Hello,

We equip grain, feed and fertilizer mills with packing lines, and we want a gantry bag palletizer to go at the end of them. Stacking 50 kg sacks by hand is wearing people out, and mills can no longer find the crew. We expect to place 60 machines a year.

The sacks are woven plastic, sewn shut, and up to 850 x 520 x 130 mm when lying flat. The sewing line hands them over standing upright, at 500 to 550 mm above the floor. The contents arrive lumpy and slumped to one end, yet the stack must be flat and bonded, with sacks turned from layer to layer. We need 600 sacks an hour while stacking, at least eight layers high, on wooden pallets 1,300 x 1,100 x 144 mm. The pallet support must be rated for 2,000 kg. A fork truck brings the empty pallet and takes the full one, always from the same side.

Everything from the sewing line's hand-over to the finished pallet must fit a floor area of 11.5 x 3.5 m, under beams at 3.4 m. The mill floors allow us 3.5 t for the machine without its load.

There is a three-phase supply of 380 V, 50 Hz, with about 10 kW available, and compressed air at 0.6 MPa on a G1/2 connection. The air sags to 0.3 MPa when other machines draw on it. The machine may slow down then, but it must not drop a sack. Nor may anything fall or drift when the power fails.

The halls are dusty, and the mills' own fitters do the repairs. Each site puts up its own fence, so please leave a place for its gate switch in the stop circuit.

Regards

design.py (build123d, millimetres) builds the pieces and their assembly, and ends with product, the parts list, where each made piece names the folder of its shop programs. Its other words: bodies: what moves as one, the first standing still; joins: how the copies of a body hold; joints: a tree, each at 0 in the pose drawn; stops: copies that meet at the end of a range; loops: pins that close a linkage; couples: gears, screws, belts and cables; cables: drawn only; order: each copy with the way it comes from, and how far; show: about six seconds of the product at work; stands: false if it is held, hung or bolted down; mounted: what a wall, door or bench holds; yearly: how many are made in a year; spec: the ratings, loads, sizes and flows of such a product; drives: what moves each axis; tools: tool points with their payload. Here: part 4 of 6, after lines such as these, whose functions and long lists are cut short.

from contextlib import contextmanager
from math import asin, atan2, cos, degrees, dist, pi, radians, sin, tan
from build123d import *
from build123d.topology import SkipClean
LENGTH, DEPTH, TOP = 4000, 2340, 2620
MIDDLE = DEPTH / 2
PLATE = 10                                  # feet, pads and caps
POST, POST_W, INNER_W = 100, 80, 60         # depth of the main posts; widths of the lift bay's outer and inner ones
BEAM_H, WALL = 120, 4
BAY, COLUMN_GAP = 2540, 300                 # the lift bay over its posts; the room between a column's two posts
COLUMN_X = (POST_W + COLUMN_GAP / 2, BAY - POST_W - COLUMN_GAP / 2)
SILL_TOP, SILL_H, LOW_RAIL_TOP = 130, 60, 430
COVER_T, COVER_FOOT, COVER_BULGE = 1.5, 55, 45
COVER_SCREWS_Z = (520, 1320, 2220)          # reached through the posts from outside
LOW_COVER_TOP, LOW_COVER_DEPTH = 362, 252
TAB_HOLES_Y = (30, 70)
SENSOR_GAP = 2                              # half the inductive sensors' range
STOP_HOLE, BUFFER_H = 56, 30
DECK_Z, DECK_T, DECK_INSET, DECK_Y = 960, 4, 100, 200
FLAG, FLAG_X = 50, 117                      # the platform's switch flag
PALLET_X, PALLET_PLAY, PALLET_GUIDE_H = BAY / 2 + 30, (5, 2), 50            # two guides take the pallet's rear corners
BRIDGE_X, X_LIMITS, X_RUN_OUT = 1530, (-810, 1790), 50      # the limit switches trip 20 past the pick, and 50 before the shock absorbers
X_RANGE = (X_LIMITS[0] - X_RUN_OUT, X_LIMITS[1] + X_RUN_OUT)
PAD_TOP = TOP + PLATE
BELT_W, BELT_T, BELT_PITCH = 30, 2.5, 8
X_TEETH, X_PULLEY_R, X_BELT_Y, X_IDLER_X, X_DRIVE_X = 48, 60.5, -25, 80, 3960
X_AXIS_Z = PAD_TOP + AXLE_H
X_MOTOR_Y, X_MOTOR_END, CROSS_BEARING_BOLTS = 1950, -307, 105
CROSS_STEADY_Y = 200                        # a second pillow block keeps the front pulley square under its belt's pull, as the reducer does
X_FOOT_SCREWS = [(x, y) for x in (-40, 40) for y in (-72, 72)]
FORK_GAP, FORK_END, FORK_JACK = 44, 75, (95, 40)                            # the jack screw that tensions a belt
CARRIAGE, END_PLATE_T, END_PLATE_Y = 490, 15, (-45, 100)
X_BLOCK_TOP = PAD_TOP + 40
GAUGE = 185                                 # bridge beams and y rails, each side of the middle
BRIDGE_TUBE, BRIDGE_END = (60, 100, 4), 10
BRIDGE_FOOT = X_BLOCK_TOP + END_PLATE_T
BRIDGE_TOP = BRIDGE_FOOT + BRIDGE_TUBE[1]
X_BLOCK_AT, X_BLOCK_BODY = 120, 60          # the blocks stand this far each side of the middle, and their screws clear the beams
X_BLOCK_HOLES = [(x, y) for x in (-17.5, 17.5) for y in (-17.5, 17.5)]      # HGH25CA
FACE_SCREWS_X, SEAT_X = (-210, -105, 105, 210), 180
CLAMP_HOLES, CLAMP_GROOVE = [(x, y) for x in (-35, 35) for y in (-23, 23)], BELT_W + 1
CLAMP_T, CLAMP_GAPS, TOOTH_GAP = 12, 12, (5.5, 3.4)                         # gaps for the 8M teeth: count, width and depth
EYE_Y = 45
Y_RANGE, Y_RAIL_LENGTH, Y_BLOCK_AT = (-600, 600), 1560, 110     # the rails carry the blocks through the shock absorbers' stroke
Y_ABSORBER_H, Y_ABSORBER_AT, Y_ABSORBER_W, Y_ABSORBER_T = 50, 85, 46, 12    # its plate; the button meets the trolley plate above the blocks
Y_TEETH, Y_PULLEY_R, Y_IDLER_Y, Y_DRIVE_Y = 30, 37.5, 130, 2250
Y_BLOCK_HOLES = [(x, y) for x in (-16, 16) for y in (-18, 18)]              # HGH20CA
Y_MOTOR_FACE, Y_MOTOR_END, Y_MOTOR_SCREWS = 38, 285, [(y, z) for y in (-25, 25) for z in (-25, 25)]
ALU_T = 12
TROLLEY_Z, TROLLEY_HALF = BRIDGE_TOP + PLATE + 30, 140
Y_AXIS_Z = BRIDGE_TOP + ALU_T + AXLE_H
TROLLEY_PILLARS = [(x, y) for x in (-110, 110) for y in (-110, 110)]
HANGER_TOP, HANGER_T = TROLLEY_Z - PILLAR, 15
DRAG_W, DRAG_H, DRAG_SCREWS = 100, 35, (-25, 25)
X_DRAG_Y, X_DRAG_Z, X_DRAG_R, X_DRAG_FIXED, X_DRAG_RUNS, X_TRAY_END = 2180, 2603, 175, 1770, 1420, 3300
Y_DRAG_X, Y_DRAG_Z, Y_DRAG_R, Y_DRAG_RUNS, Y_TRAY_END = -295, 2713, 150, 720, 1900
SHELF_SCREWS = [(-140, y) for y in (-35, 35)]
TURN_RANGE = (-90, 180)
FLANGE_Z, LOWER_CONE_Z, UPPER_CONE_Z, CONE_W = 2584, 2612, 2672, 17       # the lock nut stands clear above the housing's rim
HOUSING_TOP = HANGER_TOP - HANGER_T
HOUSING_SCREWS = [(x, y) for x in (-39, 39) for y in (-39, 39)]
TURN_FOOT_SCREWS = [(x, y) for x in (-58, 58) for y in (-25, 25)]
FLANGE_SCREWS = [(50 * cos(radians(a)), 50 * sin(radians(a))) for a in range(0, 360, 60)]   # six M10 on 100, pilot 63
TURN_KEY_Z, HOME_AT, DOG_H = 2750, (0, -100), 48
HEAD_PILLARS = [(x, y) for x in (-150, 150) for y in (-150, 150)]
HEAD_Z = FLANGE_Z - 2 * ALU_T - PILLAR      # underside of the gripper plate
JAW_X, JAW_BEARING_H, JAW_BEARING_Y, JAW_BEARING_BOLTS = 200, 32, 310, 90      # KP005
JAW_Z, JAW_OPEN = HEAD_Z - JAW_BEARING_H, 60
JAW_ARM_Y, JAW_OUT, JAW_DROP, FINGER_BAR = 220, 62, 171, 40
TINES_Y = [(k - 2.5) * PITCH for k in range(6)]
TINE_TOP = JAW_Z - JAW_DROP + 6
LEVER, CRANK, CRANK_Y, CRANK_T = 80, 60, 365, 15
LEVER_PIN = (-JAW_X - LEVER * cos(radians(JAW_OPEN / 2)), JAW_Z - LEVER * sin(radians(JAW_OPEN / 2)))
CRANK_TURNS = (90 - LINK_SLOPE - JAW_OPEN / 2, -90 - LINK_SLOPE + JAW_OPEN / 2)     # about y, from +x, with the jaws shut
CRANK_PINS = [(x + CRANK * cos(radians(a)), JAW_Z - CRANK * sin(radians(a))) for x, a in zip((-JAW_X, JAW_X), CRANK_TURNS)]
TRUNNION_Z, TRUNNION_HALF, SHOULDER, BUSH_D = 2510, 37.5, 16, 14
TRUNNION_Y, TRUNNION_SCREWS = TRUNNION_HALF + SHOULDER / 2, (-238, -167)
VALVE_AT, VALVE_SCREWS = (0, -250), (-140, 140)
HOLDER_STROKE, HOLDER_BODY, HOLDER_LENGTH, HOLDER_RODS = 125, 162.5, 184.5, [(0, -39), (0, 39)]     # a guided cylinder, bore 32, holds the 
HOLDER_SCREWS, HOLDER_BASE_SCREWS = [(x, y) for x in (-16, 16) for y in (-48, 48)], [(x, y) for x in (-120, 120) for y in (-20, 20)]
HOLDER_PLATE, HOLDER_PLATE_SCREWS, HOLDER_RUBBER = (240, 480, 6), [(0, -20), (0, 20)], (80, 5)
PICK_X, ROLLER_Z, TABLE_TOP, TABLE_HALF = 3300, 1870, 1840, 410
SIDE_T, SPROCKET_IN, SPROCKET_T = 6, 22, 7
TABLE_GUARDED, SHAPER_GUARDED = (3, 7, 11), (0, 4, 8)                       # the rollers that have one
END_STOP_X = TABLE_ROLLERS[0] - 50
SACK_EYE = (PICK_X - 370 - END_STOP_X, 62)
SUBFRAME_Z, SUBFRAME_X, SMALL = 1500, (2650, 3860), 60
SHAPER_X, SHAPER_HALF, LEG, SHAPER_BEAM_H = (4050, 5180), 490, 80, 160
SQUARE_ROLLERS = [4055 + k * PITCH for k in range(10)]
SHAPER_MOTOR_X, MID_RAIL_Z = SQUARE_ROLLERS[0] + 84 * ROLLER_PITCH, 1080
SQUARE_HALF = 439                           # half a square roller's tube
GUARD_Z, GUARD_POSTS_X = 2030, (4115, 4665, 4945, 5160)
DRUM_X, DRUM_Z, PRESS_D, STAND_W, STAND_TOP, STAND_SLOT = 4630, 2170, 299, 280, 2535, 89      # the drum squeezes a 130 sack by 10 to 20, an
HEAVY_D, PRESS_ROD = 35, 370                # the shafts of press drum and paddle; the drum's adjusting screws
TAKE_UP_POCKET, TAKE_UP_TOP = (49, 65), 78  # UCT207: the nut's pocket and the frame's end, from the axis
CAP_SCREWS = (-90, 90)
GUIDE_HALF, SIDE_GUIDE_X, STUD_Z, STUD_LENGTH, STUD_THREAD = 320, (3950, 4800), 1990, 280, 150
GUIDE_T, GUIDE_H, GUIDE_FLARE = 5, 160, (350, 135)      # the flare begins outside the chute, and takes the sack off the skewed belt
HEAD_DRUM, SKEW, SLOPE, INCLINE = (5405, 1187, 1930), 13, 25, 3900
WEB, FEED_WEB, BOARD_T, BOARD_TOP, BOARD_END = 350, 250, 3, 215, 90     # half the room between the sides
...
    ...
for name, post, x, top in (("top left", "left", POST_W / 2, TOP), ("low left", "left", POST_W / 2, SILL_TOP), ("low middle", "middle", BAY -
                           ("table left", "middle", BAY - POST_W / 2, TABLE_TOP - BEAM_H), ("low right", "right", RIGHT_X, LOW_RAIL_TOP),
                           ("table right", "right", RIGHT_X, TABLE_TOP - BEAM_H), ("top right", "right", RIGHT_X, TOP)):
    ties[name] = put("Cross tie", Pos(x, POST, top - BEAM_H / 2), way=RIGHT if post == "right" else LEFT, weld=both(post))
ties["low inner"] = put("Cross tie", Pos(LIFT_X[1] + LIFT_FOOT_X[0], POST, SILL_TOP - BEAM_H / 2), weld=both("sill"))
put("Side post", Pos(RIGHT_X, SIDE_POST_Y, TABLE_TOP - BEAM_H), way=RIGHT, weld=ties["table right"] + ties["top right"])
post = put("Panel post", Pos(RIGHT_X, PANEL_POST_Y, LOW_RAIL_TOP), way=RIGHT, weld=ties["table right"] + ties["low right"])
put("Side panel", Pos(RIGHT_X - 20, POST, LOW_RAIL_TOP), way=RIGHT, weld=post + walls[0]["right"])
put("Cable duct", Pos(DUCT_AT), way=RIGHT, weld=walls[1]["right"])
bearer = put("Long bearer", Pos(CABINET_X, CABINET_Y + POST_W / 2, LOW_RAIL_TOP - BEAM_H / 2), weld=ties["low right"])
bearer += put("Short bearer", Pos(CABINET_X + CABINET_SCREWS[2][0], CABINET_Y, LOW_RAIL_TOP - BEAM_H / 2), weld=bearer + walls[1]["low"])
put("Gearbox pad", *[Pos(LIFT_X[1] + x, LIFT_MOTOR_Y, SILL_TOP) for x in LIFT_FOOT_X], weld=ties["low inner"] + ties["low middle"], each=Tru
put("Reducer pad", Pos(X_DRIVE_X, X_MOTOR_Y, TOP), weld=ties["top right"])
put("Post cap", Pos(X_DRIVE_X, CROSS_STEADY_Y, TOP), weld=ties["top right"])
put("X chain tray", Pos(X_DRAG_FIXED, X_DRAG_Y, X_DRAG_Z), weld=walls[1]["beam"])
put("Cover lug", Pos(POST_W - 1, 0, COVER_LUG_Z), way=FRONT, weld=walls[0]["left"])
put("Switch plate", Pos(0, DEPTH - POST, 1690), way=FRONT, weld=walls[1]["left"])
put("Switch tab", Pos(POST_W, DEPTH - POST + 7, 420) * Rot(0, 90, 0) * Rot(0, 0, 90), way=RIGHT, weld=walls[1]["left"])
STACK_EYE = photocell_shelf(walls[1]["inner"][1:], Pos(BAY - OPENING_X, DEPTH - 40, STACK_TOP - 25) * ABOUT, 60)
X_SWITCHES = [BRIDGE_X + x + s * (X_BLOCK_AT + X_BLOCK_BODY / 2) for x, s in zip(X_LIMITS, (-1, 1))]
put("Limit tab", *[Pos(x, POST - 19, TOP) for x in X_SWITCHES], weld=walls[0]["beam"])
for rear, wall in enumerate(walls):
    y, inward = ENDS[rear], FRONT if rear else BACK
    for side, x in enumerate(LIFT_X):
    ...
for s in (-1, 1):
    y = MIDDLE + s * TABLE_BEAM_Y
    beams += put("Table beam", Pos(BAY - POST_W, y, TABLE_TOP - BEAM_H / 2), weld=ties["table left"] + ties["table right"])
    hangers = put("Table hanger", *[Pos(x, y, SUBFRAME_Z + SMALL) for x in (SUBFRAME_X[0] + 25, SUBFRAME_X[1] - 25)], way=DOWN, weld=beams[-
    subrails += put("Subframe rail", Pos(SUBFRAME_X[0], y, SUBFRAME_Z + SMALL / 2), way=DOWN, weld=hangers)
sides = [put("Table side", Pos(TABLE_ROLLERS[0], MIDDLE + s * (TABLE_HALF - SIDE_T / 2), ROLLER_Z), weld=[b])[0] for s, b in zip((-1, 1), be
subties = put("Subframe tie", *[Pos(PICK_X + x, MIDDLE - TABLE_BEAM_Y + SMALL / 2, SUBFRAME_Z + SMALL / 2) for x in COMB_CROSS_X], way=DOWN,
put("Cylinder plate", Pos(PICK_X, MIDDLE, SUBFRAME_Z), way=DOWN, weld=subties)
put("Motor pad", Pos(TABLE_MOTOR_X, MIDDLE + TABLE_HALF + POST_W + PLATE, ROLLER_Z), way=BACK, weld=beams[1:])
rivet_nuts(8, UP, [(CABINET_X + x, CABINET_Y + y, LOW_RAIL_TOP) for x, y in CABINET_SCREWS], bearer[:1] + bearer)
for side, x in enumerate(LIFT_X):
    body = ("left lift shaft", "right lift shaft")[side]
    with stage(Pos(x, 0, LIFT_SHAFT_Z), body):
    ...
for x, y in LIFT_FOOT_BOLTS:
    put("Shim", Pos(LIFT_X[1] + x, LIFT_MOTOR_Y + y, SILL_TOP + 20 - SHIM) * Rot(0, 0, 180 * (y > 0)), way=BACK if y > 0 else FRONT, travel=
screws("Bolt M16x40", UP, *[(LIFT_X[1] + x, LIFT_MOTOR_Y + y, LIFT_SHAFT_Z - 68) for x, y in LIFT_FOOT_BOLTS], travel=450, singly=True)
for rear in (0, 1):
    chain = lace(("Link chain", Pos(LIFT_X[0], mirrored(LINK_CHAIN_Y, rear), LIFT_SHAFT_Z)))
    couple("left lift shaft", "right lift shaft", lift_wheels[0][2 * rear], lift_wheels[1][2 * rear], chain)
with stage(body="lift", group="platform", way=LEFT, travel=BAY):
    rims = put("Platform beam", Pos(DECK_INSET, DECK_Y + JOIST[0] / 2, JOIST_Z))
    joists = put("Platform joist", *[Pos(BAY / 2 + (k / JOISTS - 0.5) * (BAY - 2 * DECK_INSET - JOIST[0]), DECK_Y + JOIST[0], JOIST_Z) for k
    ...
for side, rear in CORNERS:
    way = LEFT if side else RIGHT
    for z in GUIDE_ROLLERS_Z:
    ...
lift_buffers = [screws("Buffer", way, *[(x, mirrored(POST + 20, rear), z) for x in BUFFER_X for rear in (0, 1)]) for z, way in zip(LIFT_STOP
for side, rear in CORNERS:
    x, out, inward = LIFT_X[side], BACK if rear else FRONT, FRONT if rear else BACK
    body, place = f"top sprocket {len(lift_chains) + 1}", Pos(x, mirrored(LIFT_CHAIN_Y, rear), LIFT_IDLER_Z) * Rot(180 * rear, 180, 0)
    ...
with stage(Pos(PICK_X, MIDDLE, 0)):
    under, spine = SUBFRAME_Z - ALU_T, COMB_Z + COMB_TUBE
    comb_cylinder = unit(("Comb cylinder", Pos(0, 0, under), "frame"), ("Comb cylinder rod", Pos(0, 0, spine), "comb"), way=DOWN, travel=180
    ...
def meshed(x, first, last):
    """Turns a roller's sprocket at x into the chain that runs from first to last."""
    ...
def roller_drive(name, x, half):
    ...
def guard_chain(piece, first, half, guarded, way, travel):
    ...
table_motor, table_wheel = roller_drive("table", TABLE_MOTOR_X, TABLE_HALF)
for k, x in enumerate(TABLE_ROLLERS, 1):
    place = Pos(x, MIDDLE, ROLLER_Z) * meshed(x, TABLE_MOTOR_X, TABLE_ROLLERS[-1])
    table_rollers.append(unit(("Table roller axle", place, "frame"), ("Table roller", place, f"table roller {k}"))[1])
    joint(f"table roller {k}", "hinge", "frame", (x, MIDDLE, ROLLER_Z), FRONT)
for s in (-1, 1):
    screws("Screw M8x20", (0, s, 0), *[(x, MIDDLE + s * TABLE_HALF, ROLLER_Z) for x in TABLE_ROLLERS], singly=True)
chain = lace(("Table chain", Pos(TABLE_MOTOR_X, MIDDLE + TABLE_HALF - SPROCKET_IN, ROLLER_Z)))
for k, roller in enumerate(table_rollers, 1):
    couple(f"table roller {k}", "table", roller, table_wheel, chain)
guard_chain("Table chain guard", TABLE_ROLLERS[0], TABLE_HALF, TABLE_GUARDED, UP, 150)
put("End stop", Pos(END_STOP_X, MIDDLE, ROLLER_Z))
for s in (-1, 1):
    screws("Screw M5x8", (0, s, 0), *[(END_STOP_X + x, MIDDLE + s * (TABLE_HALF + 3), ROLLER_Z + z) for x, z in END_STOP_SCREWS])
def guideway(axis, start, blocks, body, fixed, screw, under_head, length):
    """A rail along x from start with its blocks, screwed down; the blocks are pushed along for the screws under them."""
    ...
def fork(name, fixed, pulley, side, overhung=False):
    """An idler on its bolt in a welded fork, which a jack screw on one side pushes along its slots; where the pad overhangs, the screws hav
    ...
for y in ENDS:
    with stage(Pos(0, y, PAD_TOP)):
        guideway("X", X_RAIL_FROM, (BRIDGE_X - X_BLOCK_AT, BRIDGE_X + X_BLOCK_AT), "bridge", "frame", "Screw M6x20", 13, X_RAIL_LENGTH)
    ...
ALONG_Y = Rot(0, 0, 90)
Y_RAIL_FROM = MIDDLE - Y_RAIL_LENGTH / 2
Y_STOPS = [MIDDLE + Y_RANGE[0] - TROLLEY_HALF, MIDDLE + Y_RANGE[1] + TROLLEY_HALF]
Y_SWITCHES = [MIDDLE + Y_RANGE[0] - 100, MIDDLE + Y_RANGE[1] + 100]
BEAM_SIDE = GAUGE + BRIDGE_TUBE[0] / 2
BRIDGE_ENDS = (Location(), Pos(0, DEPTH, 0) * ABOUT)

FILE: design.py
with stage(Pos(BRIDGE_X, 0, 0), "bridge"):
    with stage(group="bridge"):
        plates = put("End plate", Pos(0, 0, X_BLOCK_TOP))
        beams = put("Bridge beam", *[Pos(s * GAUGE, MIDDLE, BRIDGE_TOP - BRIDGE_TUBE[1] / 2) for s in (-1, 1)], weld=plates)
        put("End plate", BRIDGE_ENDS[1] * Pos(0, 0, X_BLOCK_TOP), way=DOWN, weld=beams)
        cross = put("Bridge tie", *[Pos(BRIDGE_TUBE[0] / 2 - GAUGE, y, BRIDGE_TOP - 20) for y in (Y_IDLER_Y + 5, Y_DRIVE_Y)], weld=beams)
        pad = put("Y idler pad", Pos(0, Y_IDLER_Y, BRIDGE_TOP) * ALONG_Y, weld=cross[:1])
        put("Jack tab", Pos(0, Y_IDLER_Y, BRIDGE_TOP) * ALONG_Y * Pos(*FORK_JACK, ALU_T), weld=pad)
        put("Motor plate", Pos(Y_MOTOR_FACE, Y_DRIVE_Y, Y_AXIS_Z), weld=cross[1:])
        put("Y rail pad", *[Pos(s * GAUGE, Y_RAIL_FROM, BRIDGE_TOP) * ALONG_Y for s in (-1, 1)], weld=beams, each=True)
        for y, turn in zip(Y_STOPS, (ABOUT, Location())):
            put("Y absorber plate", *[Pos(s * GAUGE, y, BRIDGE_TOP) * turn * Pos(0, Y_ABSORBER_AT, 0) for s in (-1, 1)], weld=beams, each=True)
        put("Switch tab", *[Pos(BEAM_SIDE, y, BRIDGE_TOP - 14) * Rot(0, 90, 0) for y in Y_SWITCHES], way=RIGHT, weld=beams[1:])
        tray = put("Y chain tray", Pos(Y_DRAG_X, MIDDLE, Y_DRAG_Z) * ALONG_Y, way=LEFT, weld=beams[:1])
        put("Tray end", Pos(Y_DRAG_X, BRIDGE_END + 4, Y_DRAG_Z), way=FRONT, weld=tray)
        put("X chain shelf", Pos(X_SHELF_X, X_DRAG_Y, BRIDGE_TOP), weld=beams[:1])
        for y, out in ((EYE_Y, -80), (DEPTH - EYE_Y, 80)):
            screws("Eye bolt", UP, *[(s * GAUGE, y, BRIDGE_TOP) for s in (-1, 1)])
            screws("Nut M10", DOWN, *[(s * GAUGE, y, BRIDGE_TOP - BRIDGE_TUBE[2]) for s in (-1, 1)], path=[(0, 0, -20), (0, out, 0)])
    for rear, end in enumerate(BRIDGE_ENDS):
        with stage(end):
            screws("Screw M6x22", UP, *[(s * X_BLOCK_AT + x, POST / 2 + y, BRIDGE_FOOT) for s in (-1, 1) for x, y in X_BLOCK_HOLES])
            with stage(group=f"face plate {rear + 1}", way=FRONT, travel=150):
                face = put("Face plate", Pos(0, END_PLATE_Y[0], 0))
                put("Belt seat", *[Pos(s * SEAT_X, X_BELT_Y, SEAT_TOP) for s in (-1, 1)], weld=face)
            screws("Screw M8x20", FRONT, *[(x, END_PLATE_Y[0] - 8, X_BLOCK_TOP + END_PLATE_T / 2) for x in FACE_SCREWS_X])
joint("bridge", "slide", "frame", (BRIDGE_X, MIDDLE, X_BLOCK_TOP), RIGHT, range=list(X_RANGE))

x_pulleys = []
with stage(Pos(X_DRIVE_X, 0, X_AXIS_Z), "cross shaft", group="cross shaft"):
    put("Cross shaft", Location())
    with stage(Pos(0, X_MOTOR_Y, 0)):
        key(SHAFT_D, 0)
        x_motor = unit(("X servo", Location(), "frame"), ("X servo output", Location(), "cross shaft"), way=BACK, travel=550)
        set_screw(6, SHAFT_D, 66)
    with stage(Pos(0, CROSS_STEADY_Y, 0) * ABOUT):
        bearing("Cross bearing", SHAFT_D, 6, 17.5, "cross shaft", travel=CROSS_STEADY_Y + 100)
    for end in SIDES:
        with stage(end):
            with stage(Pos(0, POST / 2, 0) * ABOUT):
                bearing("Cross bearing", SHAFT_D, 6, 17.5, "cross shaft", Rot(0, 0 if end is SIDES[0] else 180, 0))
            key(SHAFT_D, X_KEYS_Y[0])
            x_pulleys += put("X pulley", Pos(0, X_BELT_Y, 0), way=FRONT, travel=80)
            set_screw(6, SHAFT_D, X_BELT_Y + 26)
    joint("cross shaft", "hinge", "frame", (0, MIDDLE, 0), BACK)
screws("Screw M10x25", UP, *[(X_DRIVE_X + s * CROSS_BEARING_BOLTS / 2, y, PAD_TOP + 15) for s in (-1, 1) for y in (*ENDS, CROSS_STEADY_Y)])
screws("Screw M8x20", UP, *[(X_DRIVE_X + x, X_MOTOR_Y + y, PAD_TOP + 12) for x, y in X_FOOT_SCREWS])
x_belts, x_clamps = [], []
for rear in (0, 1):
    y, name = mirrored(X_BELT_Y, rear), f"x idler {rear + 1}"
    with stage(Pos(X_IDLER_X, y, PAD_TOP)):
        wheel = fork(name, "frame", "X idler", -1 if rear else 1, overhung=True)
    x_clamps += put("Belt clamp", *[Pos(BRIDGE_X + s * SEAT_X, y, SEAT_TOP + CLAMP_T) * OVER for s in (-1, 1)], body="bridge")
    x_belts.append(lace(("X belt", Pos(X_IDLER_X, y, X_AXIS_Z))))
    put("Clamp lid", *[Pos(BRIDGE_X + s * SEAT_X, y, SEAT_TOP + CLAMP_T) for s in (-1, 1)], body="bridge")
    screws("Screw M6x25", UP, *[(BRIDGE_X + s * SEAT_X + u, y + v, SEAT_TOP + CLAMP_T + 6) for s in (-1, 1) for u, v in CLAMP_HOLES], body="bridge")
    couple(name, "cross shaft", wheel, x_pulleys[rear], x_belts[rear])
couple("cross shaft", "bridge", x_pulleys[0], x_clamps[0], x_belts[0], ratio=round(360 / (X_TEETH * BELT_PITCH), 4))

# ---- Trolley, turning unit and gripper

HEAD = Pos(BRIDGE_X, MIDDLE, 0)
with stage(Pos(BRIDGE_X, 0, 0), "bridge"):
    for s in (-1, 1):
        with stage(Pos(s * GAUGE, 0, BRIDGE_TOP + PLATE) * ALONG_Y):
            guideway("Y", Y_RAIL_FROM, (MIDDLE - Y_BLOCK_AT, MIDDLE + Y_BLOCK_AT), "trolley", "bridge", "Screw M5x16", 9, Y_RAIL_LENGTH)
    for y, way in zip(Y_STOPS, (BACK, FRONT)):
        for s in (-1, 1):
            with stage(facing((s * GAUGE, y, BRIDGE_TOP + Y_ABSORBER_H), way)):
                put("Y shock absorber", Location())
                screws("Y absorber nut", UP, (0, 0, -Y_ABSORBER_AT), travel=95)
                screws("Y absorber nut", DOWN, (0, 0, -Y_ABSORBER_AT - Y_ABSORBER_T), travel=60)

TROLLEY_TOP = TROLLEY_Z + ALU_T
with stage(HEAD, "trolley"):
    with stage(group="trolley", travel=500):
        housing = put("Spindle housing", Pos(0, 0, FLANGE_Z))
        for z, place, way in ((LOWER_CONE_Z + CONE_W, OVER, DOWN), (UPPER_CONE_Z, Location(), UP)):
            cup = unit(("Bearing cup", Pos(0, 0, z) * place, "trolley"), ("Bearing cone", Pos(0, 0, z) * place, "head"), way=way, travel=60)[0]
            JOINS.append([cup, housing[0], "press"])
        put("Shaft seal", Pos(0, 0, FLANGE_Z + 19.5), way=DOWN, travel=30, press=housing)
        put("Spindle", Pos(0, 0, FLANGE_Z), way=DOWN, travel=220, body="head", press=["Bearing cone-1"])
        put("Lock nut", Pos(0, 0, UPPER_CONE_Z + CONE_W), body="head")
        put("Hanger plate", Pos(0, 0, HANGER_TOP))
        screws("Screw M8x25", DOWN, *[(x, y, HOUSING_TOP - 12) for x, y in HOUSING_SCREWS], singly=True)
        with stage(Pos(0, 0, HANGER_TOP) * Rot(90, 0, 0), "head"):
            key(20, TURN_KEY_Z - HANGER_TOP)
            turn_motor = unit(("Turn servo", Rot(-90, 0, 0), "trolley"), ("Turn servo output", Location(), "head"), way=BACK)
            set_screw(6, 20, 78)
        screws("Screw M6x20", UP, *[(x, y, HANGER_TOP + 10) for x, y in TURN_FOOT_SCREWS])
        HOME_Z = FLANGE_Z + DOG_H + 6.4 + SENSOR_GAP
        sensor("Sensor", facing((*HOME_AT, HOME_Z), DOWN), HOUSING_TOP - HOME_Z)
        put("Pillar", *[Pos(x, y, HANGER_TOP) for x, y in TROLLEY_PILLARS])
        screws("Screw M10x30", DOWN, *[(x, y, HOUSING_TOP) for x, y in TROLLEY_PILLARS])
        put("Trolley plate", Pos(0, 0, TROLLEY_Z))
        screws("Screw M10x30", UP, *[(x, y, TROLLEY_TOP) for x, y in TROLLEY_PILLARS])
    for piece, z in (("Washer M5", TROLLEY_TOP), ("Screw M5x18", TROLLEY_TOP + 1)):
        screws(piece, UP, *[(s * GAUGE + x, t * Y_BLOCK_AT + y, z) for s in (-1, 1) for t in (-1, 1) for x, y in Y_BLOCK_HOLES])
    put("Y chain shelf", Pos(Y_SHELF_X, 0, TROLLEY_TOP))
    screws("Screw M6x12", UP, *[(x, y, TROLLEY_TOP + 3) for x, y in SHELF_SCREWS])
    joint("trolley", "slide", "bridge", (0, 0, TROLLEY_Z), BACK, range=list(Y_RANGE))
    joint("head", "hinge", "trolley", (0, 0, FLANGE_Z), UP, range=list(TURN_RANGE))

with stage(Pos(BRIDGE_X, 0, 0), "bridge"):
    with stage(Pos(Y_MOTOR_FACE, Y_DRIVE_Y, Y_AXIS_Z) * Rot(0, 0, -90)):
        y_motor = unit(("Y servo", Location(), "bridge"), ("Y servo output", Location(), "y pulley"), way=BACK, travel=100)
        screws("Screw M6x20", FRONT, *[(x, -PLATE, z) for x, z in Y_MOTOR_SCREWS])
        with stage(Pos(0, -Y_MOTOR_FACE, 0) * OVER, "y pulley"):
            y_pulley = put("Y pulley", Location(), way=BACK, travel=70)
            set_screw(6, 20, 26)
        joint("y pulley", "hinge", "bridge", (0, -Y_MOTOR_FACE, 0), FRONT)
    with stage(Pos(0, Y_IDLER_Y, BRIDGE_TOP + ALU_T) * ALONG_Y):
        wheel = fork("y idler", "bridge", "Y idler", 1)
    y_belt = lace(("Y belt", Pos(0, Y_IDLER_Y, Y_AXIS_Z) * ALONG_Y))
    y_clamp = put("Belt clamp", Pos(0, MIDDLE, TROLLEY_TOP) * ALONG_Y, body="trolley", travel=40)
    screws("Screw M6x22", UP, *[(v, MIDDLE + u, TROLLEY_TOP + CLAMP_T) for u, v in CLAMP_HOLES], body="trolley")
    couple("y idler", "y pulley", wheel, y_pulley[0], y_belt)
    couple("y pulley", "trolley", y_pulley[0], y_clamp[0], y_belt, ratio=round(-360 / (Y_TEETH * BELT_PITCH), 4))

HEAD_TOP, BAR_Z = HEAD_Z + ALU_T, JAW_Z - JAW_DROP - FINGER_BAR / 2


def cylinder_cheek(side):
    with stage(Pos(0, side * TRUNNION_Y, 0), group=f"cylinder cheek {(side + 3) // 2}", travel=30):
        cheek = put("Cylinder cheek", Pos(0, 0, HEAD_TOP))
        put("Plain bush", facing((LEVER_PIN[0], -CRANK_T / 2, TRUNNION_Z), BACK), way=BACK, travel=20, press=cheek)


with stage(HEAD, "head"):
    with stage(group="gripper", way=DOWN, travel=300):
        put("Gripper plate", Pos(0, 0, HEAD_Z))
        put("Pillar", *[Pos(x, y, HEAD_TOP) for x, y in HEAD_PILLARS])
        screws("Screw M10x30", DOWN, *[(x, y, HEAD_Z) for x, y in HEAD_PILLARS])
        cylinder_cheek(-1)
        screws("Screw M8x25", DOWN, *[(x, -TRUNNION_Y, HEAD_Z) for x in TRUNNION_SCREWS])
        for s, body, turn in ((-1, "left jaw", CRANK_TURNS[0]), (1, "right jaw", CRANK_TURNS[1])):
            with stage(Pos(s * JAW_X, 0, JAW_Z), body, group=body, way=DOWN, travel=150):
                hand, clock = Rot(0, 0, 90 + 90 * s), Rot(0, turn, 0)
                shaft = put("Jaw shaft", clock)
                if s < 0:
                    put("Jaw lever", Pos(0, SHOULDER / 2, 0) * Rot(0, 180 - JAW_OPEN / 2, 0), way=FRONT, travel=380, weld=shaft)
                arms = [put("Jaw arm", Pos(0, t * JAW_ARM_Y, 0) * hand, way=(0, t, 0), travel=180, weld=shaft)[0] for t in (-1, 1)]
                bar = put("Finger bar", Pos(s * JAW_OUT, 0, BAR_Z - JAW_Z), way=DOWN, weld=arms)
                put("Tine", *[Pos(s * JAW_OUT, y, TINE_TOP - JAW_Z) * hand for y in TINES_Y], way=DOWN, travel=60, weld=bar)
                for end in (Location(), ABOUT):
                    with stage(end * Pos(0, JAW_BEARING_Y, 0) * Rot(0, 180, 0)):
                        bearing("Jaw bearing", SHAFT_D, 6, 13.5, body, fixed="head", travel=90)
                crank = put("Jaw crank", Pos(0, CRANK_Y, 0) * clock, way=BACK, travel=40)
                with stage(Pos(0, CRANK_Y, 0) * clock):
                    put("Dowel", Pos(0, 0, -20), travel=50, press=crank + shaft)
                if s < 0:
                    put("Steady half", Pos(0, TRUNNION_Y, 0), body="head", travel=30)
                joint(body, "hinge", "head", (0, 0, 0), (0, -s, 0), **({"range": [0, JAW_OPEN]} if s < 0 else {}))
            screws("Screw M8x20", DOWN, *[(s * JAW_X + b * JAW_BEARING_BOLTS / 2, t * JAW_BEARING_Y, HEAD_Z - 10) for t in (-1, 1) for b in (-1, 1)], singly=True)
        cylinder_cheek(1)
        over_bar = [(0, 0, -100), (-200, 0, 0)]
        put("Steady half", Pos(-JAW_X, TRUNNION_Y, JAW_Z) * OVER, path=over_bar)
        screws("Screw M8x90", DOWN, *[(x, TRUNNION_Y, JAW_Z - JAW_BEARING_H) for x in TRUNNION_SCREWS], path=over_bar)
        screws("Grease nipple", DOWN, (-JAW_X, TRUNNION_Y, JAW_Z - JAW_BEARING_H), path=over_bar)
        (x0, z0), (x1, z1), face = *CRANK_PINS, CRANK_Y + CRANK_T / 2
        link = Pos(x0, face + (SHOULDER - CRANK_T) / 2, z0) * Rot(0, -degrees(atan2(z1 - z0, x1 - x0)), 0)
        with stage(link, "jaw link", group="jaw link", way=BACK, travel=150):
            bar = put("Jaw link", Location())
            put("Plain bush", *[facing((x, 0, 0), BACK) for x in (0, dist(*CRANK_PINS))], way=BACK, travel=20, press=bar)
        for (x, z), body in zip(CRANK_PINS, ("left jaw", "right jaw")):
            screws("Shoulder screw", BACK, (x, face, z), body=body)
        joint("jaw link", "hinge", "left jaw", (x0, face + 6, z0), BACK)
        LOOPS = [{"between": ["jaw link", "right jaw"], "at": point(x1, face + 6, z1), "axis": BACK},
                 {"between": ["jaw rod", "left jaw"], "at": point(LEVER_PIN[0], 0, LEVER_PIN[1]), "axis": BACK}]
        x, z = LEVER_PIN
        jaw_cylinder = unit(("Jaw cylinder", Pos(x, 0, TRUNNION_Z), "jaw cylinder"), ("Jaw cylinder rod", Pos(x, 0, z), "jaw rod"), way=LEFT)
        for s in (-1, 1):
            screws("Shoulder screw", (0, s, 0), (x, s * TRUNNION_HALF, TRUNNION_Z), body="jaw cylinder")
        screws("Shoulder screw", FRONT, (x, SHOULDER / 2, z), body="left jaw")
        joint("jaw cylinder", "hinge", "head", (x, 0, TRUNNION_Z), BACK)
        joint("jaw rod", "slide", "jaw cylinder", (x, 0, z), UP)
        put("Head valve", Pos(*VALVE_AT, HEAD_TOP))
        screws("Screw M6x16", UP, *[(VALVE_AT[0] + x, VALVE_AT[1], HEAD_TOP + 6) for x in VALVE_SCREWS])
        put("Head plate", Pos(0, 0, FLANGE_Z))
        screws("Screw M10x30", UP, *[(x, y, FLANGE_Z) for x, y in HEAD_PILLARS])
        put("Home dog", Pos(*HOME_AT, FLANGE_Z))
        screws("Bolt M10x60", UP, (*HOME_AT, FLANGE_Z + DOG_H))
    screws("Screw M10x25", DOWN, *[(x, y, FLANGE_Z - ALU_T) for x, y in FLANGE_SCREWS], travel=400)
    HOLDER_TOP = HEAD_Z - ALU_T
    HOLDER_Z = HOLDER_TOP - HOLDER_LENGTH
    with stage(group="holder", path=[(0, 0, -60), (0, -500, 0)]):
        holder_cylinder = unit(("Holder cylinder", Pos(0, 0, HOLDER_TOP), "head"), ("Holder cylinder rod", Pos(0, 0, HOLDER_Z), "holder"))
        put("Holder base", Pos(0, 0, HOLDER_TOP))
        screws("Screw M8x25", UP, *[(x, y, HEAD_Z) for x, y in HOLDER_SCREWS])
    screws("Screw M8x25", DOWN, *[(x, y, HOLDER_TOP) for x, y in HOLDER_BASE_SCREWS])
    with stage(Pos(0, 0, HOLDER_Z), "holder"):
        with stage(group="holder plate", way=FRONT, travel=650):
            plate = put("Holder plate", Location())
            put("Holder rubber", *[Pos(x, 0, -HOLDER_PLATE[2]) for x in (-70, 70)], way=DOWN, glue=plate)
        screws("Button screw M8x16", DOWN, *[(x, y, -HOLDER_PLATE[2]) for x, y in HOLDER_PLATE_SCREWS])
        joint("holder", "slide", "head", (0, 0, 0), DOWN, range=[0, HOLDER_STROKE])


def chain_end(body, z, *spots):
    screws("Screw M6x16", UP, *[(x, y, z + 4) for x, y in spots], body=body)
    screws("Nylon nut M6", DOWN, *[(x, y, z - 3) for x, y in spots], body=body, travel=12)


place = Pos(X_DRAG_FIXED, X_DRAG_Y, X_DRAG_Z)
lace(("X drag chain", place), ("X drag loop", place, "bridge"))     # drag chains are threaded in, like the belts
chain_end("frame", X_DRAG_Z, *[(X_DRAG_FIXED, X_DRAG_Y + y) for y in DRAG_SCREWS])
chain_end("bridge", X_DRAG_Z + 2 * X_DRAG_R, *[(X_DRAG_END, X_DRAG_Y + y) for y in DRAG_SCREWS])
with stage(HEAD * Pos(Y_DRAG_X, 0, Y_DRAG_Z), "bridge"):
    lace(("Y drag chain", ALONG_Y), ("Y drag loop", ALONG_Y, "trolley"))
    chain_end("bridge", 0, *[(x, 0) for x in DRAG_SCREWS])
    chain_end("trolley", 2 * Y_DRAG_R, *[(x, 0) for x in DRAG_SCREWS])

# ---- Sensors and covers

X_SENSORS = [(x, POST / 2 + 24 + SENSOR_GAP, TOP + 25) for x in X_SWITCHES]                     # they see a runner block
FLAG_Y = DEPTH - DECK_Y + FLAG + SENSOR_GAP
LIFT_SENSORS = [(POST_W + 25, FLAG_Y, 420), (FLAG_X, FLAG_Y, 1670)]                             # the flag, 40 before each end
Y_SENSORS = [(BRIDGE_X + BEAM_SIDE + 25, y, TROLLEY_Z - SENSOR_GAP) for y in Y_SWITCHES]        # the trolley plate
for x, y, z in X_SENSORS:
    sensor("Sensor", facing((x, y, z), FRONT), rear=11)
    screws("Sensor nut", FRONT, (x, y + 5, z), path=[(0, -7, 0), (0, 0, 60)])
for spot, nuts in zip(LIFT_SENSORS, ((50, None), (45, 48))):
    sensor("Sensor", facing(spot, FRONT), *nuts)
with stage(body="bridge"):
    for spot in Y_SENSORS:
        sensor("Sensor", facing(spot, UP), spot[2] - BRIDGE_TOP + 9)
sensor("Photocell", facing((END_STOP_X + SACK_EYE[0], MIDDLE + TABLE_HALF - 10, ROLLER_Z + SACK_EYE[1]), FRONT), 10, 13)
sensor("Photocell", STACK_EYE, 50, way=UP)
for rear in (0, 1):
    with stage(Pos(BAY / 2, mirrored(0, rear), 0) * Rot(0, 0, 180 * rear)):
        put("Low cover", Location(), travel=300)
        screws("Button screw M6x8", UP, *[(s * (LOW_COVER_HALF - 24), y, LOW_COVER_TOP) for s in (-1, 1) for y in TAB_HOLES_Y])
        for x in COLUMN_X:
            with stage(Pos(x - BAY / 2, POST / 2, 0)):
                with stage(group=f"column cover {len(PLACES.get('Column cover', ())) + 1}", way=FRONT, travel=150):
                    cover = put("Column cover", Pos(0, -POST / 2, 0))
                    for s in (-1, 1):
                        screws("Clinch nut M6", (-s, 0, 0), *[(s * (COLUMN_GAP / 2 - COVER_T), 0, z) for z in COVER_SCREWS_Z], travel=10, press=cover)
                for s in (-1, 1):
                    width = POST_W if s * (x - BAY / 2) > 0 else INNER_W
                    screws("Screw M6x12", (s, 0, 0), *[(s * (COLUMN_GAP / 2 + WALL), 0, z) for z in COVER_SCREWS_Z], travel=width + 15)


# ---- Cabinet

def earth(sheet, t, place):
    """A stud pressed through the sheet, with a lead's lug under a nut."""
    with stage(place):
        put("Earth stud", Location(), way=DOWN, travel=25, press=sheet)
        put("Earth lug", Pos(0, 0, t), travel=25)
        put("Nut M6", Pos(0, 0, t + 1.6), travel=25)


with stage(Pos(CABINET_X, CABINET_Y, LOW_RAIL_TOP)):
    with stage(group="cabinet", way=BACK, travel=600):
        floor = put("Cabinet floor", Location())
        sides = put("Cabinet fan side", Location(), weld=floor) + put("Cabinet cable side", Location(), weld=floor)
        wall = -CABINET_W / 2
        for s, side in zip((-1, 1), sides):
            clinch_nuts([side], BACK, *[(x, SHEET, z) for x, z in BACK_SCREWS if x * s > 0])
        clinch_nuts(sides[:1], RIGHT, *[(wall + SHEET, y, z) for y, z in GRILLE_SCREWS + AIR_UNIT_SCREWS])
        with stage(group="mounting plate", travel=CABINET_H):
            clinch_nuts(put("Mounting plate", Location(), weld=sides), FRONT, *[(x, GEAR_Y - SHEET, z) for x, z in GEAR_SCREWS])
        put("Cabinet strip", *[Pos(0, y, z) for y in (0, CABINET_D - SHEET) for z in (END_T, CABINET_H - END_T - 80)], way=BACK, travel=10, weld=sides)
        put("Cabinet end", Pos(0, 0, CABINET_H - END_T), weld=sides)
        HINGE = (wall - 3, CABINET_D + 10)
        put("Hinge pin", *[Pos(*HINGE, z) for z in HINGES_Z], way=LEFT, weld=sides[:1])
        earth(floor, END_T, Pos(*FLOOR_EARTH, 0))
        put("Floor grommet", Pos(*ENTRY_AT, 0), travel=30, snap=floor)
        put("Side grommet", Plane((CABINET_W / 2 - SHEET, *OUTLET_AT), BACK, RIGHT).location, way=RIGHT, travel=30, snap=sides[1:])
        put("Back panel", Location(), way=FRONT)
        screws("Button screw M5x10", FRONT, *[(x, -COVER_T, z) for x, z in BACK_SCREWS])
        for piece, spots in (("Servo drive", SERVO_DRIVES), ("Inverter", INVERTERS[:-1]), ("Tipper inverter", INVERTERS[-1:]), ("Lift inverter", [LIFT_INVERTER]), ("Braking resistor", [RESISTOR])):
            put(piece, *[Pos(x, GEAR_Y, z) for x, z in spots], way=BACK, travel=400)
            screws("Button screw M5x10", BACK, *[(x, GEAR_Y + 3, z + s * DRIVE_EARS) for x, z in spots for s in (-1, 1)])
        put("Wire duct", *[Pos(0, GEAR_Y, z) for z in DUCTS_Z], way=BACK, travel=400)
        screws("Button screw M5x10", BACK, *[(x, GEAR_Y + 2, z) for x in DUCT_SCREWS for z in DUCTS_Z])
        rows = ([("Breaker", -270), ("Control breaker", -212), ("Contactor", -155), ("Contactor", -105), ("Safety relay", -56), ("Power supply", 0), ("PLC", 170)],
                [*[("Branch breaker", -270 + 58 * k) for k in range(3)], ("Lift breaker", -96), *[("DC breaker", -40 + 20 * k) for k in range(4)], ("Contactor", 80)],
                [("Terminal strip", 0)])
        for k, (z, row) in enumerate(zip(DIN_RAILS_Z, rows), 1):
            with stage(Pos(0, GEAR_Y, z), group=f"rail {k}", way=BACK):
                din = put("DIN rail", Location())
                for piece, x in row:
                    put(piece, Pos(x, 0, 0), way=RIGHT, travel=700, clamp=din)
            screws("Button screw M5x10", BACK, *[(x, GEAR_Y + 1, z) for x in DIN_SCREWS])
        for piece, (y, z) in (("Filter fan", FAN_AT), ("Outlet filter", VENT_AT)):
            put(piece, Pos(wall, y, z), way=LEFT)
        screws("Button screw M5x12", LEFT, *[(wall - 6, y, z) for y, z in GRILLE_SCREWS])
        put("Air unit", Pos(wall, *AIR_UNIT_AT), way=LEFT)
        screws("Button screw M5x10", LEFT, *[(wall - 3, y, z) for y, z in AIR_UNIT_SCREWS])
    screws("Screw M8x20", UP, *[(x, y, END_T) for x, y in CABINET_SCREWS])
    with stage(body="door", group="door", travel=35):
        door = put("Door", Location())
        put("Hinge barrel", *[Pos(*HINGE, z) for z in HINGES_Z], way=LEFT, weld=door)
        put("Door seal", Location(), way=FRONT, glue=door)
        clinch_nuts(door, FRONT, *[(x, DOOR_Y - SHEET, z) for x, z in SCREEN_SCREWS])
        earth(door, SHEET, Plane((DOOR_EARTH[0], DOOR_Y, DOOR_EARTH[1]), DOWN, FRONT).location)
        put("Touch screen", Pos(SCREEN_AT[0], DOOR_Y, SCREEN_AT[1]), way=BACK)
        screws("Button screw M5x12", BACK, *[(x, DOOR_Y + 6, z) for x, z in SCREEN_SCREWS])
        for piece, (x, z) in (("Stop button", STOP_AT), ("Isolator", ISOLATOR_AT)):
            put(piece, facing((x, DOOR_Y, z), BACK), way=BACK)
        lock = Plane((LOCK_AT[0], DOOR_Y, LOCK_AT[1]), RIGHT, BACK).location
        unit(("Lock body", lock, "door"), ("Lock spindle", lock, "lock"), way=BACK)
        screws("Panel nut", FRONT, *[(x, DOOR_Y - SHEET, z) for x, z in (STOP_AT, ISOLATOR_AT, LOCK_AT)], travel=70)
    cam = CABINET_D - SHEET - 0.2
    put("Lock cam", Pos(LOCK_AT[0], cam, LOCK_AT[1]), way=FRONT, travel=20, body="lock")
    screws("Button screw M5x10", FRONT, (LOCK_AT[0], cam - 3, LOCK_AT[1]), body="lock")
    joint("door", "hinge", "frame", (*HINGE, HINGES_Z[0]), UP, range=[0, 163], after={"lock": 90}, holds_by="hand", lifts_off=True)
    joint("lock", "hinge", "door", (LOCK_AT[0], DOOR_Y, LOCK_AT[1]), BACK, holds_by=["Lock spindle-1", "Lock body-1"])

# ---- Shaper

LEGS_X, BEAM_Y = (SHAPER_X[0] + LEG / 2, SHAPER_X[1] - LEG / 2), SHAPER_HALF + LEG / 2
with stage(Pos(0, MIDDLE, 0), group="shaper stand", way=RIGHT):
    for s in (-1, 1):
        y, out = s * BEAM_Y, (0, s, 0)
        if s > 0:
            cross = put("Shaper tie", *[Pos(x, -SHAPER_HALF, TABLE_TOP - SHAPER_BEAM_H + LEG / 2 + 8) for x in LEGS_X], way=BACK, weld=beam)
            braces = put("Shaper tie", *[Pos(x, -SHAPER_HALF, MID_RAIL_Z) for x in LEGS_X], way=BACK, weld=legs, each=True)
            beam = put("Shaper beam", Pos(SHAPER_X[0], y, TABLE_TOP - SHAPER_BEAM_H / 2), way=BACK, weld=cross)
            put("Motor pad", Pos(SHAPER_MOTOR_X, SHAPER_HALF + LEG + PLATE, ROLLER_Z), way=BACK, weld=beam)
        else:
            beam = put("Shaper beam", Pos(SHAPER_X[0], y, TABLE_TOP - SHAPER_BEAM_H / 2))
        legs = put("Shaper leg", *[Pos(x, y, PLATE) for x in LEGS_X], way=out, weld=beam)
        if s > 0:
            JOINS.extend([a, b, "weld"] for a, b in zip(legs, braces))
        put("Leg foot", *[Pos(x, y, 0) * Rot(0, 0, -90 * s) for x in LEGS_X], way=DOWN, weld=legs, each=True)
        put("Shaper rail", Pos(SHAPER_X[0] + LEG, y, MID_RAIL_Z), way=out, weld=legs)
        put("Shaper side", Pos(SQUARE_ROLLERS[0], s * (SHAPER_HALF - SIDE_T / 2), ROLLER_Z), weld=beam)
        posts = put("Stud post", *[Pos(x, s * STAND_Y, TABLE_TOP) for x in GUARD_POSTS_X[:2]], weld=beam)
        posts += put("Guard post", *[Pos(x, s * STAND_Y, TABLE_TOP) for x in GUARD_POSTS_X[2:]], weld=beam)
        guard = put("Guard rail", Pos(SHAPER_X[0], s * STAND_Y, GUARD_Z + 20), weld=posts)
        put("Drum stand", Pos(DRUM_X, s * STAND_Y, STAND_TOP), weld=guard)

square_wheels = []
for k, x in enumerate(SQUARE_ROLLERS, 1):
    body = f"square roller {k}"
    with stage(Pos(x, MIDDLE, ROLLER_Z) * meshed(x, SQUARE_ROLLERS[0], SHAPER_MOTOR_X), body, group=body, travel=140):
        shell = put("Square tube", Pos(0, -SQUARE_HALF, 0))
        hubs = [put("Roller hub", facing((0, s * SQUARE_HALF, 0), (0, s, 0)), way=(0, s, 0), travel=40, weld=shell)[0] for s in (-1, 1)]
        square_wheels += put("Roller sprocket", Pos(0, SHAPER_HALF - SPROCKET_IN, 0), way=BACK, travel=40, weld=hubs[1:])
        axle = put("Roller axle", Rot(90, 0, 0), way=BACK, travel=1000, body="frame")
        for s, hub in zip((-1, 1), hubs):
            place = facing((0, s * AXLE_SHOULDER, 0), (0, s, 0))
            outer, inner = unit(("Roller bearing outer", place, body), ("Roller bearing inner", place, "frame"), way=(0, s, 0), travel=40)
            JOINS.extend([[outer, hub, "press"], [inner, axle[0], "press"]])
            put("Roller spacer", facing((0, s * SPACER_AT, 0), (0, s, 0)), way=(0, s, 0), travel=40, body="frame")
        joint(body, "hinge", "frame", (0, 0, 0), FRONT)
for s in (-1, 1):
    screws("Screw M8x20", (0, s, 0), *[(x, MIDDLE + s * SHAPER_HALF, ROLLER_Z) for x in SQUARE_ROLLERS])
shaper_motor, shaper_wheel = roller_drive("shaper", SHAPER_MOTOR_X, SHAPER_HALF)
chain = lace(("Shaper chain", Pos(SQUARE_ROLLERS[0], MIDDLE + SHAPER_HALF - SPROCKET_IN, ROLLER_Z)))
for k, wheel in enumerate(square_wheels, 1):
    couple(f"square roller {k}", "shaper", wheel, shaper_wheel, chain)
guard_chain("Shaper chain guard", SQUARE_ROLLERS[0], SHAPER_HALF, SHAPER_GUARDED, UP, 150)
for s in (-1, 1):
    with stage(Pos(0, MIDDLE, 0)):
        with stage(group=f"side guide {(s + 3) // 2}", way=(0, -s, 0), travel=100):
            guide = put("Side guide", Pos(SIDE_GUIDE_X[0], s * GUIDE_HALF, ROLLER_Z + 50 + GUIDE_H / 2) * Rot(90 - 90 * s, 0, 0))
            put("Guide stud", *[Pos(x, s * (GUIDE_HALF + GUIDE_T), STUD_Z) * Rot(0, 0, 90 - 90 * s) for x in GUARD_POSTS_X[:2]], way=(0, s, 0), weld=guide)
            screws("Nut M16", (0, s, 0), *[(x, s * (STAND_Y - 20 - 14.8), STUD_Z) for x in GUARD_POSTS_X[:2]], travel=100)
        screws("Nut M16", (0, s, 0), *[(x, s * (STAND_Y + 20), STUD_Z) for x in GUARD_POSTS_X[:2]], travel=50)


def drum(shell, disc, shaft, web):
    """A shell welded to two discs on a shaft along y."""
    axle = put(shaft, Location())
    discs = [put(disc, Pos(0, s * (web - DRUM_GAP - 14), 0), way=(0, s, 0), travel=300, weld=axle)[0] for s in (-1, 1)]
    return put(shell, Location(), way=BACK, travel=900, weld=discs)[0]


with stage(Pos(DRUM_X, MIDDLE, DRUM_Z), "press drum", group="press drum", travel=550):
    drum("Press shell", "Press disc", "Press shaft", WEB)
    for end in (Location(), ABOUT):
        with stage(end * Pos(0, STAND_Y, 0)):
            bearing("Take-up bearing", HEAVY_D, 8, 20.5, "press drum", travel=60)
    joint("press drum", "hinge", "frame", (0, 0, 0), FRONT)
STANDS_Y = (MIDDLE - STAND_Y, MIDDLE + STAND_Y)
put("Nut M16", *[Pos(DRUM_X, y, DRUM_Z + TAKE_UP_POCKET[1] - 14.8) for y in STANDS_Y], way=FRONT, travel=40)
screws("Adjusting screw", UP, *[(DRUM_X, y, DRUM_Z + TAKE_UP_POCKET[0] + PRESS_ROD) for y in STANDS_Y])
screws("Nut M16", UP, *[(DRUM_X, y, DRUM_Z + TAKE_UP_TOP) for y in STANDS_Y], travel=PRESS_ROD)
screws("Nut M16", UP, *[(DRUM_X, y, STAND_TOP - 14.8) for y in STANDS_Y], travel=80)
put("Stand cap", *[Pos(DRUM_X, y, STAND_TOP) for y in STANDS_Y])
screws("Screw M6x20", UP, *[(DRUM_X + x, y, STAND_TOP + PLATE) for x in CAP_SCREWS for y in STANDS_Y])
screws("Nut M16", UP, *[(DRUM_X, y, STAND_TOP + PLATE) for y in STANDS_Y], travel=60)

# ---- Climbing belt, feed belt and tipper


def conveyor_frame(kind, length, web):
    sides = put(kind + " side", Pos(length / 2, -web, 0))
    cross = put(kind + " tie", *[Pos(x, -web, 0) for x in (300, length / 2, length - 300)], way=BACK, weld=sides)
    sides += put(kind + " side", Pos(length / 2, web, 0) * ABOUT, way=BACK, weld=cross)
    bed = put(kind + " bed", Location(), travel=300, weld=sides)
    if kind == "Feed":
        put("Belt guide", *[Pos(115, s * (web - BELT_GAP + 22), DRUM_D / 2 - 0.2) for s in (-1, 1)], weld=bed)
    put("Motor block", Pos(ARM_AT[0], web + OUTBOARD, ARM_AT[1]), way=BACK, weld=sides[1:])
    for s, side in zip((-1, 1), sides):
        put("Jack tab", Pos(length - TAKE_UP_TAB, s * (web + BOARD_T), 0) * Rot(-90 * s, 0, 0), way=(0, s, 0), weld=[side])
    return sides


def drum_drive(piece, body, face, turn=Location(), d=SHAFT_D, key_at=MOTOR_KEY, arm=ARM_AT, screw=(6, 126)):
    """A hollow-shaft gearmotor on the +y end of a shaft, with its torque arm on a block."""
    earth_screw(Pos(0, face, 0) * turn * Pos(arm[0], -MOTOR_BLOCK / 2, arm[1] + 20))
    with stage(Pos(0, face, 0), body):
        key(d, key_at)
        motor = unit((piece, turn, "frame"), (piece + " output", Location(), body), way=BACK, travel=180)
        set_screw(screw[0], d, screw[1])
    with stage(Pos(0, face, 0) * turn):
        screws("Screw M8x20", BACK, *[(arm[0] + x, 8, arm[1]) for x in ARM_SCREWS])
    return motor

def conveyor(kind, length, web):
    name, shells, face = kind.lower(), [], web + BOARD_T
    for x, shaft, body, way in ((0, " head shaft", name, LEFT), (length, " tail shaft", name + " tail", RIGHT)):
        with stage(Pos(x, 0, 0)):
            put("Nut plate", *[Pos(0, s * (web - PLATE / 2), 0) * Rot(0, 0, 0 if x else 180) for s in (-1, 1)], way=way)
            with stage(body=body, group=body + " drum", way=way, travel=200):
                shell = drum(kind + " shell", "Drum disc", kind + shaft, web)
                shells.append(lace((kind + " lagging", Location()), how="wound"))
                JOINS.append([shells[-1], shell, "glue"])
            for end in (Location(), ABOUT):
                with stage(end * Pos(0, face + 14, 0)):
                    bearing("Flange bearing", SHAFT_D, 6, 17.5, body)
                    screws("Screw M10x30", BACK, (0, 0, -FLANGE_BOLTS / 2), (0, 0, FLANGE_BOLTS / 2))
            joint(body, "hinge", "frame", (0, 0, 0), FRONT)
    screws("Nut M10", RIGHT, *[(length - TAKE_UP_TAB + 5, s * (face + 25), 0) for s in (-1, 1)], travel=10)
    screws("Bolt M10x100", LEFT, *[(length - 31 - 100, s * (face + 25), 0) for s in (-1, 1)], singly=True)
    couple(name + " tail", name, shells[1], shells[0], lace((kind + " belt", Location())))
    return drum_drive("Drum gearmotor", name, web + OUTBOARD)


PLAN = Pos(*HEAD_DRUM[:2], 0) * Rot(0, 0, SKEW)       # on the floor under the head drum, x toward the foot
SLANT = Pos(0, 0, HEAD_DRUM[2]) * Rot(0, SLOPE, 0)
LEG_Y = BOARD_FACE + LEG / 2


def legs_under(kind, web, sides, piece, x, tie):
    y = web + BOARD_T + LEG / 2
    legs = [put(piece, Pos(x, s * y, PLATE), way=(0, s, 0), weld=[side])[0] for s, side in zip((-1, 1), sides)]
    put("Leg foot", *[Pos(x, s * y, 0) * Rot(0, 0, 90 * s) for s in (-1, 1)], way=DOWN, weld=legs, each=True)
    put(kind + " leg tie", Pos(x, -web - BOARD_T, tie), way=LEFT, weld=legs)


with stage(PLAN):
    with stage(group="incline", way=RIGHT):
        with stage(SLANT):
            sides = conveyor_frame("Incline", INCLINE, WEB)
            for s, side in zip((-1, 1), sides):
                for u in BRACKETS_U:
                    with stage(Pos(u, 0, 0) * Rot(0, BRACKET_LEAN, 0) * Rot(0, 0, 90 - 90 * s)):
                        pad = put("Bracket pad", Pos(0, BOARD_FACE, 0), way=BACK, weld=[side])
                        studs = put("Bracket stud", *[Pos(0, BOARD_FACE, w) for w in STUDS_W], way=BACK, weld=pad)
                        put("Board bracket", Pos(0, WEB + 25 + 15, 0), way=BACK, weld=studs)
        legs_under("Incline", WEB, sides, "Tall leg", TALL_LEG[0], 130)
        legs_under("Incline", WEB, sides, "Short leg", SHORT_LEG[0], 80)
        with stage(SLANT):
            incline_motor = conveyor("Incline", INCLINE, WEB)
        with stage(Pos(0, 0, HEAD_DRUM[2]), group="chute"):
            floor = put("Chute floor", Location())
            for s in (-1, 1):
                put("Chute cheek", Pos(0, s * (WEB - 1.5), 0), way=(0, s, 0), weld=floor)
        for s in (-1, 1):
            with stage(SLANT):
                screws("Button screw M6x16", (0, -s, 0), *[(x, s * (WEB - 3), z) for x, z in CHEEK_SCREWS])
                screws("Nylon nut M6", (0, s, 0), *[(x, s * BOARD_FACE, z) for x, z in CHEEK_SCREWS])

    with stage(Pos(*FEED_AT, 0) * Rot(0, 0, -90), group="feed", way=RIGHT):
        with stage(Pos(0, 0, FEED_Z)):
            sides = conveyor_frame("Feed", FEED, FEED_WEB)
            put("Feed board", Pos(FEED_BOARD_X, FEED_WEB + BOARD_T, DRUM_D / 2), weld=sides[1:])
        for x in FEED_LEGS_X:
            legs_under("Feed", FEED_WEB, sides, "Feed leg", x, 130)
        with stage(Pos(0, 0, FEED_Z)):
            feed_motor = conveyor("Feed", FEED, FEED_WEB)

    with stage(Pos(*TIPPER_AT, 0), group="tipper", travel=1000):
        u, v = TIPPER_HALF
        # It is tied across at the rear only: the upright sacks, which stand higher than the frame, come in between the front posts.
        near = put("Tipper post", Pos(-u, v, PLATE))
        top = put("Tipper tie", Pos(SMALL / 2 - u, v, TIPPER_TOP - SMALL / 2), way=RIGHT, weld=near)
        far = put("Tipper post", Pos(u, v, PLATE), way=RIGHT, weld=top)
        rails = [put("Tipper rail", Pos(x, SMALL / 2 - v, z), way=FRONT, weld=post)[0] for x, post in ((-u, near), (u, far)) for z in (TIPPER_TOP - 25, TIPPER_RAIL_Z)]
        near += put("Tipper post", Pos(-u, -v, PLATE), way=FRONT, weld=rails[:2])
        far += put("Tipper box post", Pos(u, -v, PLATE), way=FRONT, weld=rails[2:])
        put("Leg foot", *[Pos(x, y, 0) * Rot(0, 0, a) for x, y, a in ((-u, v, 90), (-u, -v, -90), (u, v, 90), (u, -v, 0))], way=DOWN, weld=near + far, each=True)
        put("Tipper slide", Pos(SLIDE_X, 0, FEED_Z + DRUM_D / 2) * Rot(0, 180 - SLIDE_SLOPE, 0), way=LEFT, weld=near)
        home = PADDLE_AT[0] + HEAVY_D / 2 + PADDLE_T + BUFFER_H
        put("Stop block", *[Pos(home + 20, y, TIPPER_RAIL_Z - 20) * OVER for y in TIPPER_STOPS_Y], way=DOWN, weld=rails[3:])
        feed_eye = photocell_shelf(near[:1], Pos(SMALL / 2 - u, v, 800), -35)
        with stage(Pos(PADDLE_AT[0], 0, PADDLE_AT[1])):
            put("Tipper plate", Pos(0, PLATE / 2 - TIPPER_FACE, 0), way=FRONT, weld=far[1:])
            cheek = put("Tipper plate", Pos(0, TIPPER_FACE - PLATE / 2, 0), way=BACK, weld=far[:1] + top)
            hanging = Rot(0, 90, 0)
            put("Tipper block", hanging * Pos(TIPPER_ARM[0], TIPPER_FACE + TIPPER_BLOCK, TIPPER_ARM[1]), way=BACK, weld=cheek)
        sensor("Photocell", feed_eye, 50, way=UP)
        tipper_buffers = screws("Buffer", LEFT, *[(home, y, TIPPER_RAIL_Z - 20 - STOP_HOLE) for y in TIPPER_STOPS_Y])
        with stage(Pos(PADDLE_AT[0], 0, PADDLE_AT[1])):
            put("Paddle shaft", Location(), way=BACK, travel=1300, body="tipper")
            for end in (Location(), ABOUT):
                with stage(end * Pos(0, TIPPER_FACE + 16, 0)):
                    bearing("Paddle bearing", HEAVY_D, 8, 20.5, "tipper")
                    screws("Bolt M12x25", BACK, (0, 0, -PADDLE_BOLTS / 2), (0, 0, PADDLE_BOLTS / 2))
            paddle = put("Paddle", Location(), travel=900, body="tipper")
            screws("Screw M10x35", UP, *[(0, y, HEAVY_D / 2 + PADDLE_T) for y in PADDLE_SCREWS], body="tipper")
            screws("Screw M10x35", RIGHT, *[(HEAVY_D / 2 + PADDLE_T, y, 0) for y in PADDLE_FACE_SCREWS], body="tipper")
            tipper_motor = drum_drive("Tipper gearmotor", "tipper", TIPPER_FACE + TIPPER_BLOCK, hanging, HEAVY_D, TIPPER_KEY, TIPPER_ARM, (8, 147))
            reach = -PADDLE_END - SENSOR_GAP - TIPPER_FACE
            for x, z in TIPPER_SWITCHES:
                sensor("Sensor", facing((x, PADDLE_END + SENSOR_GAP, z), FRONT), reach, reach + PLATE, way=UP)
            put("Vane", Pos(0, PADDLE_END, 0) * Rot(0, VANE_TURN, 0), way=FRONT, body="tipper")
            screws("Screw M8x16", FRONT, (0, PADDLE_END - 4, 0), body="tipper")
            joint("tipper", "hinge", "frame", (0, 0, 0), BACK, range=[0, TIPPER_SWING])
        rivet_nuts(6, RIGHT, [(u + SMALL / 2, -v, z) for z in BOX_SCREWS_Z], far[1:] * 2)
        put("Operator box", Pos(u + SMALL / 2, -v, sum(BOX_SCREWS_Z) / 2), way=RIGHT)
        screws("Screw M6x16", RIGHT, *[(u + SMALL / 2 + 3, -v, z) for z in BOX_SCREWS_Z])

# ---- A pallet with the first sacks on it, and one that waits by the feed belt

with stage(Pos(PALLET_X, MIDDLE, DECK_Z), "lift"):
    pallet = put("Pallet", Location(), rests=decks)
    put("Sack", Pos(-480, -170, PALLET[2]) * ALONG_Y, Pos(270, -330, PALLET[2]), Pos(270, 210, PALLET[2]), rests=pallet)
with stage(PLAN * Pos(*STOCK_AT, 0) * ALONG_Y, "stock"):
    stock = put("Pallet", Location())
    put("Sack", *[Pos(x, 150, PALLET[2]) * ALONG_Y for x in (-270, 380)], rests=stock)
    joint("stock", "slide", "frame", (0, 0, 0), UP, range=[0, 200], loose=True)
